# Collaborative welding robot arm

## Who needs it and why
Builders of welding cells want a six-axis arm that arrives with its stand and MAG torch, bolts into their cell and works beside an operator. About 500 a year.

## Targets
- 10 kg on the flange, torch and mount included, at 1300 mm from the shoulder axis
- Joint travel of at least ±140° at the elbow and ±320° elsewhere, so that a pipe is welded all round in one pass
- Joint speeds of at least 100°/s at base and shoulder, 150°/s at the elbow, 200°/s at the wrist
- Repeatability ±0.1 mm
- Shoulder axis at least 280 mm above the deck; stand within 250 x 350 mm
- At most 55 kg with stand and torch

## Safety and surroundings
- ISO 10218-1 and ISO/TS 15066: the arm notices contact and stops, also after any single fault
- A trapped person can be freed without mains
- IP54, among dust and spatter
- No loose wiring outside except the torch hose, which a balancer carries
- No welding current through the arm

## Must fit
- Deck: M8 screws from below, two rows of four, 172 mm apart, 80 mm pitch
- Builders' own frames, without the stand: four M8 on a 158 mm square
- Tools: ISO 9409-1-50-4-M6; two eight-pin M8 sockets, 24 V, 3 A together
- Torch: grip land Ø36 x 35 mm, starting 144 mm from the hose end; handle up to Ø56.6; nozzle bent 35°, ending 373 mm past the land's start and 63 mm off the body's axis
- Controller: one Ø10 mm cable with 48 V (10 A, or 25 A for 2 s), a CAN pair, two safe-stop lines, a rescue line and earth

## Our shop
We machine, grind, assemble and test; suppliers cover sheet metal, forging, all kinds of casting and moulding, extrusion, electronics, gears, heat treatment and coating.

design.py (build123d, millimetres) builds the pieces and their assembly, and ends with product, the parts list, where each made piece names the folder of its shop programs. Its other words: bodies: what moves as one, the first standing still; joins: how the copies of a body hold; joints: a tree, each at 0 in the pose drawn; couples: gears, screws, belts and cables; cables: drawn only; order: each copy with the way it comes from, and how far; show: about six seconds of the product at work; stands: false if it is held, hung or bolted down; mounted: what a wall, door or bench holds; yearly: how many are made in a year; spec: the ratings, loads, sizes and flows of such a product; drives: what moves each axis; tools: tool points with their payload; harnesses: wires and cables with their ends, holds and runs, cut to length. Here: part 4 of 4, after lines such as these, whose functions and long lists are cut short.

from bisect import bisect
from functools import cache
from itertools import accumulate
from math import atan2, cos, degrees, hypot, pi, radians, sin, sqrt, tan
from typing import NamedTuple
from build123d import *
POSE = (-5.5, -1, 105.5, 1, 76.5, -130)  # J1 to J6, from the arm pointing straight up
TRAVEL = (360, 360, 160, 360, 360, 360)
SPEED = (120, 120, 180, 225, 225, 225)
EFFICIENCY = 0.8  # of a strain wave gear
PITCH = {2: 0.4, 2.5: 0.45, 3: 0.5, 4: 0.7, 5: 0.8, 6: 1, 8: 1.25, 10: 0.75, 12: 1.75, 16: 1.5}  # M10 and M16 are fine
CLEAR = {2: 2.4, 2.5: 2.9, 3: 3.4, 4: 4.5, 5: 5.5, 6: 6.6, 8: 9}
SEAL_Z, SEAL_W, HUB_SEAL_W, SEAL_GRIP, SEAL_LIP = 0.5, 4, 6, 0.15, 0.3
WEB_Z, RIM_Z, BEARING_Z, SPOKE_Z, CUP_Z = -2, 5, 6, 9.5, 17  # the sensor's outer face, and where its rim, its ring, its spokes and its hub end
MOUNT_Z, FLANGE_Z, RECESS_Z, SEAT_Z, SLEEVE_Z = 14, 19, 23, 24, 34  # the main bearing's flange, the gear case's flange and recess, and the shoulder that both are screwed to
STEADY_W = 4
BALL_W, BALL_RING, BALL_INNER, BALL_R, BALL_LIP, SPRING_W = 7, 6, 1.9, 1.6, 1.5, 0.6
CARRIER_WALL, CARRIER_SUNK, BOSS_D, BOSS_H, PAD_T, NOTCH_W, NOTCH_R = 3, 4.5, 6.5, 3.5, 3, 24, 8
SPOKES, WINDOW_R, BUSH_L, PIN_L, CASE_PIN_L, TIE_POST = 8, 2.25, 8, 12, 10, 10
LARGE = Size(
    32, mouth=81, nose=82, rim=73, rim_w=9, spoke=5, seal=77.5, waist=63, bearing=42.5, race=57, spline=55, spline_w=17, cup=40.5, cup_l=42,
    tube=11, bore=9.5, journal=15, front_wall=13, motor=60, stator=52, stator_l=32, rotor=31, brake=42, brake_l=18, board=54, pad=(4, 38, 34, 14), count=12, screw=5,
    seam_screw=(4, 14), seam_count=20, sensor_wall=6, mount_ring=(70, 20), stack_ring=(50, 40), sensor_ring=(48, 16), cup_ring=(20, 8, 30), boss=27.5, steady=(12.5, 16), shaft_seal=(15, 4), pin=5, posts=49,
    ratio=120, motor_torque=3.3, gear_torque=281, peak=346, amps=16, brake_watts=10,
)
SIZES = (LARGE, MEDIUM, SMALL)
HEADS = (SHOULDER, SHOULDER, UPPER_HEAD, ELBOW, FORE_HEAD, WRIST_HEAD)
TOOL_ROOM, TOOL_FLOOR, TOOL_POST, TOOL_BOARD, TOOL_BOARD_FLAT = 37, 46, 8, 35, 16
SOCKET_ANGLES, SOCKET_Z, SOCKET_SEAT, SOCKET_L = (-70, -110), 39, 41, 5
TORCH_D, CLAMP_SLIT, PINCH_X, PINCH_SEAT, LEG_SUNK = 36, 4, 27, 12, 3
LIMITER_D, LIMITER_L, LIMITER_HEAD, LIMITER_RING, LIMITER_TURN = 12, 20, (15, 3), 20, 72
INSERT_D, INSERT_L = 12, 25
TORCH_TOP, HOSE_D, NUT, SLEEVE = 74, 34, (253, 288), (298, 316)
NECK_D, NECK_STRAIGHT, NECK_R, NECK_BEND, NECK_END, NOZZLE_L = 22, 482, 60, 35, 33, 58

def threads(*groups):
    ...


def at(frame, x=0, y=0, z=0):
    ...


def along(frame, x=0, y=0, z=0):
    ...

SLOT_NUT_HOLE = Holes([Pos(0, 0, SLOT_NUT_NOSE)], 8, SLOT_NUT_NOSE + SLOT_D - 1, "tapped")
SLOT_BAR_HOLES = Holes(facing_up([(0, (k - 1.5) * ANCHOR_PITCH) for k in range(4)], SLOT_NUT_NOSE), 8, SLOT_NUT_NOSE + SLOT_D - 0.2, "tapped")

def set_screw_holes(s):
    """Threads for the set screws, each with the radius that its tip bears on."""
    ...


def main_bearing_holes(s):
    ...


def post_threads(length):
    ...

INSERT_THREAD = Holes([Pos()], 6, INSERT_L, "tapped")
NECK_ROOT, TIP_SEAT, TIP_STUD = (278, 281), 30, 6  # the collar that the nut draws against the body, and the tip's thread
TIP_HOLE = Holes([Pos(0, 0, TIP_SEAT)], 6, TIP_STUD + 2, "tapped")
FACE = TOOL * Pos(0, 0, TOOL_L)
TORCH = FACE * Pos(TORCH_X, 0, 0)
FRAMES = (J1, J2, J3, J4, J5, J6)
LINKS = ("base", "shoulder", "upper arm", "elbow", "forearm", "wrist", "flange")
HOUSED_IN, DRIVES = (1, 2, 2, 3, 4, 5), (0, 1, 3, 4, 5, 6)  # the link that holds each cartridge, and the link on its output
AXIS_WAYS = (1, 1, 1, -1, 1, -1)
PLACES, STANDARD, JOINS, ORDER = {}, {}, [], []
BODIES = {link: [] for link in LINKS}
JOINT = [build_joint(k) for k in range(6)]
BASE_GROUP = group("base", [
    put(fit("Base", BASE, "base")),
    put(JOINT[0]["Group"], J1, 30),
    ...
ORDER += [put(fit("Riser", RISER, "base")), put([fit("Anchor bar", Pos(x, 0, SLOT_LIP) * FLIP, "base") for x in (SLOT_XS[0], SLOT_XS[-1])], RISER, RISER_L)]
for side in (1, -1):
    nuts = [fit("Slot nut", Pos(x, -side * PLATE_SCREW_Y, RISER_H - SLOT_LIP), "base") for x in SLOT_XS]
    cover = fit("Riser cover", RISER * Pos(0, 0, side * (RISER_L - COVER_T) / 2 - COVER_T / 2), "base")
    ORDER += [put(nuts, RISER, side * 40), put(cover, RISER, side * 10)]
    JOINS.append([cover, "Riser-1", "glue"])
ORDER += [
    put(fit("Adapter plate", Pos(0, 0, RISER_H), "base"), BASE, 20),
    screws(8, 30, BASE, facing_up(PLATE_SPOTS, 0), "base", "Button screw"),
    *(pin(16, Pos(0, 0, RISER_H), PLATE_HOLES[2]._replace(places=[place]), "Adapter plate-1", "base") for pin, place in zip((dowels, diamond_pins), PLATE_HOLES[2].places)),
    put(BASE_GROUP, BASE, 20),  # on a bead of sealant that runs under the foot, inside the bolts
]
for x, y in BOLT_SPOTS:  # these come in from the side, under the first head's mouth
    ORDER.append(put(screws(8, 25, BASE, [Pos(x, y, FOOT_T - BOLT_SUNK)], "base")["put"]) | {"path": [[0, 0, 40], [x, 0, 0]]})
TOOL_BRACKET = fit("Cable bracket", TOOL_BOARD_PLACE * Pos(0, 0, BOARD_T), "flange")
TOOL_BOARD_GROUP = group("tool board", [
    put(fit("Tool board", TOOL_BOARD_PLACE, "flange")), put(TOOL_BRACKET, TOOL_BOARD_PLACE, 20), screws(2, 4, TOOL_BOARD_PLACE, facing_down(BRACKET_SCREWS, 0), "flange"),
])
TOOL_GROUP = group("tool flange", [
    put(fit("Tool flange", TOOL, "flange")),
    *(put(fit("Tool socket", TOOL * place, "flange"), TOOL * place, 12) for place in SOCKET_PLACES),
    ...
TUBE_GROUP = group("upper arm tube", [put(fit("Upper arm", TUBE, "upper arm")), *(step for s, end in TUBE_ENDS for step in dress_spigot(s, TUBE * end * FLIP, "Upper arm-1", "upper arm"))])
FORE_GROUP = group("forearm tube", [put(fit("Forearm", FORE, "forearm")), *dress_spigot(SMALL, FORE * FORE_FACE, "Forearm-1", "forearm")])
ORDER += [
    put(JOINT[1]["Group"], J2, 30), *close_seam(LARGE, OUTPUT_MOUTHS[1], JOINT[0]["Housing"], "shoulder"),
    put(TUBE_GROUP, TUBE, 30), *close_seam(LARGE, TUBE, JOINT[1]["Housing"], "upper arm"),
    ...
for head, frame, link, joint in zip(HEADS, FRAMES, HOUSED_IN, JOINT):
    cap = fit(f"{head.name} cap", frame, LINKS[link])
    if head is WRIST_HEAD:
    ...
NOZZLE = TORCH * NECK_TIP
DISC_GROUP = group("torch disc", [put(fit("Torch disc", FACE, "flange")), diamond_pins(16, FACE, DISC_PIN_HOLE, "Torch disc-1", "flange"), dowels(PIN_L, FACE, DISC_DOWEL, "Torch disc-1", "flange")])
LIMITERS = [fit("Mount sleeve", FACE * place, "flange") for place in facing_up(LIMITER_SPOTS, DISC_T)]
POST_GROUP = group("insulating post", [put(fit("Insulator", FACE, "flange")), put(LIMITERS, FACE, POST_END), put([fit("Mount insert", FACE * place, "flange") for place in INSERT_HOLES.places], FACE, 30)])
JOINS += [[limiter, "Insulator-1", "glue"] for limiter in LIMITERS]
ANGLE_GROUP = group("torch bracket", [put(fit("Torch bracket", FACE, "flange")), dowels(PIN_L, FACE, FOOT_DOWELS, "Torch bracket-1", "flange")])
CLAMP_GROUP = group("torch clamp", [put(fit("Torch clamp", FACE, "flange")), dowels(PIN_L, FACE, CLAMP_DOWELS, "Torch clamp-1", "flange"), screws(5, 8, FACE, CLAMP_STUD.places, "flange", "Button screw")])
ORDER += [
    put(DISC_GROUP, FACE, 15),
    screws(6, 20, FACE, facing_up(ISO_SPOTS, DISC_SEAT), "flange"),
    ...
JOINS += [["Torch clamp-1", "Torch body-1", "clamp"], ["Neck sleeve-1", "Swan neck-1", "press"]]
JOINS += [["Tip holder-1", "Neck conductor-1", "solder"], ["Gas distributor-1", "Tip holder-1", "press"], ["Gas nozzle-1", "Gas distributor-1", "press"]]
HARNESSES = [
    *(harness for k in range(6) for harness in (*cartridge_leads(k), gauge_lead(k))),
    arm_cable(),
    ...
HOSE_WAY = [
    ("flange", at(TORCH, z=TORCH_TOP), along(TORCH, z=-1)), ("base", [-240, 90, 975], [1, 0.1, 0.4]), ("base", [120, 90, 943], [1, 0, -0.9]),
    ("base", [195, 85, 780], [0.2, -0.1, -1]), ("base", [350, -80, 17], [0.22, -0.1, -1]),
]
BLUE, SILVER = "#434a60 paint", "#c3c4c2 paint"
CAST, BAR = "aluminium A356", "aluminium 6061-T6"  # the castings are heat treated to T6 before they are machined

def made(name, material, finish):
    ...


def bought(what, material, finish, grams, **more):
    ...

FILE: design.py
def cartridge_pieces(s):
    pick = lambda *values: values[SIZES.index(s)]
    gear = f"strain wave reducer set, cup type, high-torque series, size {s.gear}, {s.ratio}:1"
    bearing = f"flanged crossed roller bearing {2 * s.bearing:g} x {2 * s.seal - 2:g} x {RECESS_Z - 0.5 - BEARING_Z:g}, sealed, with mounting holes, for {pick(580, 260, 190)} N m of tilt"
    motor = f"frameless servo motor {2 * s.stator:g} x {s.stator_l}, 48 V {pick(830, 550, 180)} W {s.motor_torque} N m, with a thermistor in its winding"
    brake = f"spring-applied holding brake 48 V {s.brake_watts} W {pick(5, 2.5, 0.7)} N m"
    ball = pick("deep groove ball bearing 6806-2RS, 30 x 42 x 7", "BEARING 6805", "BEARING 6804")  # all three are sealed
    steady = f"thin-section ball bearing {pick(6705, 6704, 6703)}-2RS, {2 * s.steady[0]:g} x {2 * s.steady[1]:g} x {STEADY_W}"
    steel, race = "alloy steel 42CrMo4", "bearing steel 100Cr6"
    pieces = {
        "Main bearing inner": bought(bearing, race, "steel", pick(460, 270, 170), threads=threads(main_bearing_holes(s))),
        "Main bearing outer": bought(bearing, race, "steel", pick(510, 280, 160)),
        "Flexspline": bought(gear, steel, "steel", pick(130, 65, 40)),
        "Circular spline": bought(gear, "ductile iron", "blackened steel", pick(500, 220, 140)),
        "Wave generator": bought(gear, race, "steel", pick(230, 125, 80)),
        "Stator": bought(motor, "electrical steel M270-35A", "copper", pick(900, 560, 200)),
        "Rotor": bought(motor, "mild steel S235", "blackened steel", pick(360, 335, 35)),
        "Brake": bought(brake, "mild steel S235", "zinc steel", pick(520, 270, 130)),
        "Brake disc": bought(brake, "mild steel S235", "brown plastic", pick(40, 20, 11)),
        "Brake hub": bought(f"square hub for the holding brake, bore {2 * s.journal - 1:g} with two flats", "steel C45", "steel", pick(36, 30, 20)),
        "Ball bearing inner": bought(ball, race, "steel", 9) if s is LARGE else {"bought": ball},
        "Ball bearing outer": bought(ball, race, "steel", 17) if s is LARGE else {"bought": ball},
        "Wave spring": bought(f"wave spring washer for a {2 * (s.journal + BALL_RING):g} mm bearing, free height 1.5", "spring steel", "blackened steel", 1),
        "Motor encoder ring": bought(f"magnetic encoder ring, bore {2 * s.journal - 1:g}, 17 bit", BAR, "dark grey plastic", pick(16, 14, 11), threads=threads(set_screw_holes(s)["Motor encoder ring"][0])),
        "Output encoder ring": bought(f"absolute magnetic encoder ring on a hub, bore {2 * s.tube}, 20 bit", BAR, "dark grey plastic", pick(20, 16, 13), threads=threads(set_screw_holes(s)["Output encoder ring"][0])),
        "Encoder reader": bought(f"two-sided encoder read head {2 * s.reader:g}, two separate channels with two opposed pickups each, and a Wiegand turn counter that needs no supply, 3.3 V 0.3 W", "FR4", "green plastic", pick(9, 8, 7)),
        "Gauge bridge": bought(f"two separate full bridges of shear strain gauges, each with its amplifier, size {s.gear}, 3.3 V 0.05 W", "PET", "#b8741a plastic", 1),
        "Gap pad": bought(f"self-adhesive insulating thermal gap pad {s.pad[2]} x {s.pad[3]} x {PAD_T}, 5 W/mK", "silicone", "grey plastic", pick(4, 3, 2)),
        "Encoder bearing inner": bought(steady, race, "steel", pick(3, 2.5, 1.7)),
        "Encoder bearing outer": bought(steady, race, "steel", pick(4, 3.4, 2.3)),
        "Cable bush": bought(f"flanged plastic bush {2 * s.bore:g} x {2 * s.bore + 2:g} x {BUSH_L}", "PA6", "white plastic", 0.5),
        "Lip seal": bought(f"rotary lip seal {2 * s.rim} x {2 * s.seal:g} x {SEAL_W} NBR", "rubber NBR", "black rubber", pick(8, 5, 4)),  # a slim section that the seal maker supplies to order
        "Hub seal": bought(f"rotary lip seal {2 * s.boss:g} x {2 * s.bearing:g} x {HUB_SEAL_W} NBR", "rubber NBR", "black rubber", pick(18, 11, 7)),
        "Shaft seal": bought(f"rotary lip seal {2 * s.tube} x {2 * s.shaft_seal[0]} x {s.shaft_seal[1]} FKM", "rubber FKM", "black rubber", pick(2, 1.6, 1.2)),
    }
    pieces = {f"{kind} {s.gear}": piece for kind, piece in pieces.items()}
    for kind, material, finish in (
        ("Torque sensor", "stainless steel 420", "stainless steel"),
        ("Gear case", BAR, "aluminium"), ("Motor housing", BAR, "aluminium"), ("Rear flange", BAR, "aluminium"), ("Drive carrier", BAR, "aluminium"), ("Rotor shaft", steel, "steel"),
        ("Seal collar", "steel C45", "steel"), ("Cup clamp", "steel C45", "steel"), ("Centre tube", steel, "steel"), ("Drive board", "FR4", "green plastic"), ("Band", "rubber EPDM", "#383e50 plastic"),
    ):
        pieces |= made(f"{kind} {s.gear}", material, finish)
    return pieces


TORCH_BODY, TORCH_NECK = "MAG machine torch body 400 A, gas cooled", "MAG swan neck 35 degrees with nut, liner, tip and nozzle"
NUT_THREAD = {"d": TORCH_D, "pitch": 1.5, "from": [0, 0, NUT[0]], "to": [0, 0, NECK_ROOT[0]]}
PIECES = STANDARD | {
    "Mount sleeve": bought(f"headed steel bush DIN 172, {CLEAR[6]} x {LIMITER_D} x {LIMITER_L}", "case-hardening steel 16MnCr5", "blackened steel", 14),
    "Mount insert": bought(
        f"solid steel threaded insert, M{INSERT_D} outside, M6 inside, {INSERT_L} long", "free-cutting steel 11SMnPb30", "zinc steel", 15,
        threads=[*threads(INSERT_THREAD), {"male": True, "d": INSERT_D, "pitch": PITCH[INSERT_D], "from": [0, 0, 0], "to": [0, 0, -INSERT_L]}],
    ),
    "Gland": {"bought": "GLAND M16", "finish": "nickel"},
    "Slot nut": bought("slot nut M8 for a 10 mm groove", "mild steel S235", "zinc steel", 23, threads=threads(SLOT_NUT_HOLE)),
    "Anchor bar": bought("slot bar for a 10 mm groove, cut to length, with four M8 threads", "mild steel S235", "zinc steel", 385, threads=threads(SLOT_BAR_HOLES)),
    "Keypad": bought("self-adhesive membrane keypad, five keys, 3.3 V", "PC", "#2c303c plastic", 5),
    "Cap screw ring": bought("flat silicone sealing ring 3 x 5.5 x 1", "silicone", "black rubber", 0.02),
    "Tool socket": bought("panel socket M8, 8 pins, 30 V 1.5 A, with leads", "brass C360", "nickel", 6, threads=[{"male": True, "d": 10, "pitch": PITCH[10], "from": [0, 0, 0], "to": [0, 0, -SOCKET_L]}]),
    "Torch collar": bought(TORCH_BODY, BAR, "aluminium", 11),
    "Torch handle": bought(TORCH_BODY, "PA6-GF30", "#2f66a8 plastic", 270),
    "Torch body": bought(TORCH_BODY, "PA6-GF30", "black plastic", 190, threads=[NUT_THREAD | {"male": True}]),
    "Torch nut": bought(TORCH_NECK, BAR, "nickel", 90, threads=[NUT_THREAD | {"male": False}]),
    "Neck sleeve": bought(TORCH_NECK, "PA6", "#2f66a8 plastic", 2),
    "Swan neck": bought(TORCH_NECK, "brass C260", "brass", 235),
    "Neck insulation": bought(TORCH_NECK, "PTFE", "white plastic", 34),
    "Neck conductor": bought(TORCH_NECK, "copper", "copper", 280),
    "Liner": bought(TORCH_NECK, "spring steel", "steel", 20),
    "Tip holder": bought(TORCH_NECK, "brass C360", "brass", 24, threads=threads(TIP_HOLE)),
    "Gas distributor": bought(TORCH_NECK, "PPS-GF40", "black plastic", 5),
    "Contact tip": bought(TORCH_NECK, "copper", "copper", 10, threads=[{"male": True, "d": 6, "pitch": PITCH[6], "from": [0, 0, TIP_SEAT], "to": [0, 0, TIP_SEAT - TIP_STUD]}]),
    "Gas nozzle": bought(TORCH_NECK, "copper", "nickel", 62),
}
PIECES["Screw M3x8"]["finish"] = "blackened steel"
PIECES["Button screw M8x30"]["finish"] = PIECES["Button screw M4x8"]["finish"] = "zinc steel"
PIECES["Button screw M5x8"]["finish"] = "copper"
for length in sorted({TOOL_POST, TIE_POST, *(head.post for head in HEADS)}):
    PIECES[f"Post {length}"] = bought(f"hexagon spacer M3 x {length}, male and female", "free-cutting steel 11SMnPb30", "zinc steel", length / 5, threads=post_threads(length))
for across, length in (*((size.pin, PIN_L) for size in SIZES), (6, 16)):
    PIECES[f"Diamond pin {across}x{length}"] = bought(f"straight diamond locating pin {across} x {length}, hardened, shank m6, head f7", "case-hardening steel 16MnCr5", "steel", round(across**2 * length / 200, 1))
for size in SIZES:
    PIECES |= cartridge_pieces(size)
for head in HEADS:
    PIECES |= made(f"{head.name} housing", CAST, BLUE) | made(f"{head.name} cap", "PC-ABS V0", BLUE) | made(f"{head.name} gasket", "foam", "black rubber")
for entry in (
    ("Riser", "aluminium 6063-T6", "#262624 paint"), ("Riser cover", "ABS", "#1e1e1c plastic"), ("Adapter plate", BAR, "aluminium"), ("Base", CAST, SILVER), ("Upper arm", CAST, BLUE), ("Forearm", CAST, BLUE),
    ("Cable bracket", "stainless steel 304", "stainless steel"), ("Tool flange", BAR, "aluminium"), ("Tool board", "FR4", "green plastic"),
    ("Torch disc", BAR, "aluminium"), ("Insulator", "phenolic laminate", "black plastic"), ("Torch bracket", BAR, "aluminium"), ("Torch clamp", BAR, "aluminium"),
):
    PIECES |= made(*entry)
PIECES["Base band 32"] = PIECES["Band 32"] | {"finish": "#c3c4c2 plastic"}

# The ranges are the controller's: there are no hard stops, and it keeps the arm off itself, the plate and the deck.
# The speeds are each joint's own; the controller also holds the tool to 1 m/s and the arm to its supply's power.
# A drive is rated at what its motor gives through the gear, or at what the gear may carry on average if that is less.
JOINTS, COUPLES, MOTORS = [], [], []
for k, (frame, c) in enumerate(zip(FRAMES, JOINT)):
    name, axis = f"J{k + 1}", along(frame, z=AXIS_WAYS[k])
    rotor_axis = axis if HOUSED_IN[k] == k else [-v for v in axis]
    size = HEADS[k].size
    JOINTS.append({"name": name, "type": "hinge", "on": LINKS[k], "moves": LINKS[k + 1], "at": at(frame), "axis": axis, "range": [-TRAVEL[k] - POSE[k], TRAVEL[k] - POSE[k]]})
    JOINTS.append({"name": f"{name} rotor", "type": "hinge", "on": LINKS[HOUSED_IN[k]], "moves": f"{name} rotor", "at": at(frame, z=size.stator_z), "axis": rotor_axis})
    COUPLES.append({"follows": f"{name} rotor", "drive": name, "ratio": -size.ratio, "between": [c["Wave generator"], c["Flexspline"]], "unit": True})
    MOTORS.append({"joint": name, "by": [c["Stator"], c["Rotor"]], "rated": min(int(size.motor_torque * size.ratio * EFFICIENCY), size.gear_torque), "peak": size.peak, "speed": SPEED[k], "brake": True})

# the work: a fillet weld all round a 140 mm pipe stub, with the torch leaning 8 degrees along the seam
OVER_START, OVER_END = (12, 21, -40, 5, 21, 193), (12, 21, -40, 5, 21, -169)
ROUND_SEAM = [
    (11.7, 21, -31, 4.9, 12, 191.7), (17.7, 21.9, -32.3, 1.7, 15.4, 152.9), (22.7, 17.8, -26.6, -2.8, 14.2, 113.1), (24.3, 10.6, -17.6, -6.7, 9.4, 70.1), (20.2, 4.1, -10.4, -7.4, 3.2, 21.5),
    (12.2, 2.9, -9.1, -3.2, -1.1, -32.1), (6.8, 8, -14.6, 2.6, 0, -83.6), (7.2, 15.4, -23.6, 5.5, 5.6, -128.3), (11.7, 21, -31, 4.9, 12, -168.3),
]


def move(angles, seconds):
    return {"move": {f"J{k + 1}": angle for k, angle in enumerate(angles)}, "seconds": seconds}


product = {
    "name": "Collaborative welding robot arm",
    "yearly": 500,
    "pieces": PIECES,
    "bodies": BODIES,
    "joins": JOINS,
    "joints": JOINTS,
    "couples": COUPLES,
    "drives": MOTORS,
    "tools": [{"on": "Tool flange-1", "at": at(FACE), "payload_kg": 10}],
    "harnesses": HARNESSES,
    "order": ORDER,
    "stands": False,
    "mounted": ["Riser-1"],
    "cables": [{"d": HOSE_D, "finish": "black rubber", "through": HOSE_WAY}],
    "show": [
        move(OVER_START, 1.2), move(ROUND_SEAM[0], 0.4), *(move(angles, 0.45) | {"steady": True} for angles in ROUND_SEAM[1:]), move(OVER_END, 0.4), move([0] * 6, 1.2),
    ],
    "spec": {
        "grams": 45000,
        "volts": 48,
        "ip": 54,
        "mates": [["Anchor bar-1", "M8"], ["Anchor bar-2", "M8"]],
        "flows": [{"of": "argon", "bar": 0.5, "in": at(TORCH, z=TORCH_TOP + 3), "out": at(NOZZLE, 5.5, 0, NOZZLE_L - 3), "bore": 1.5}],
    },
}
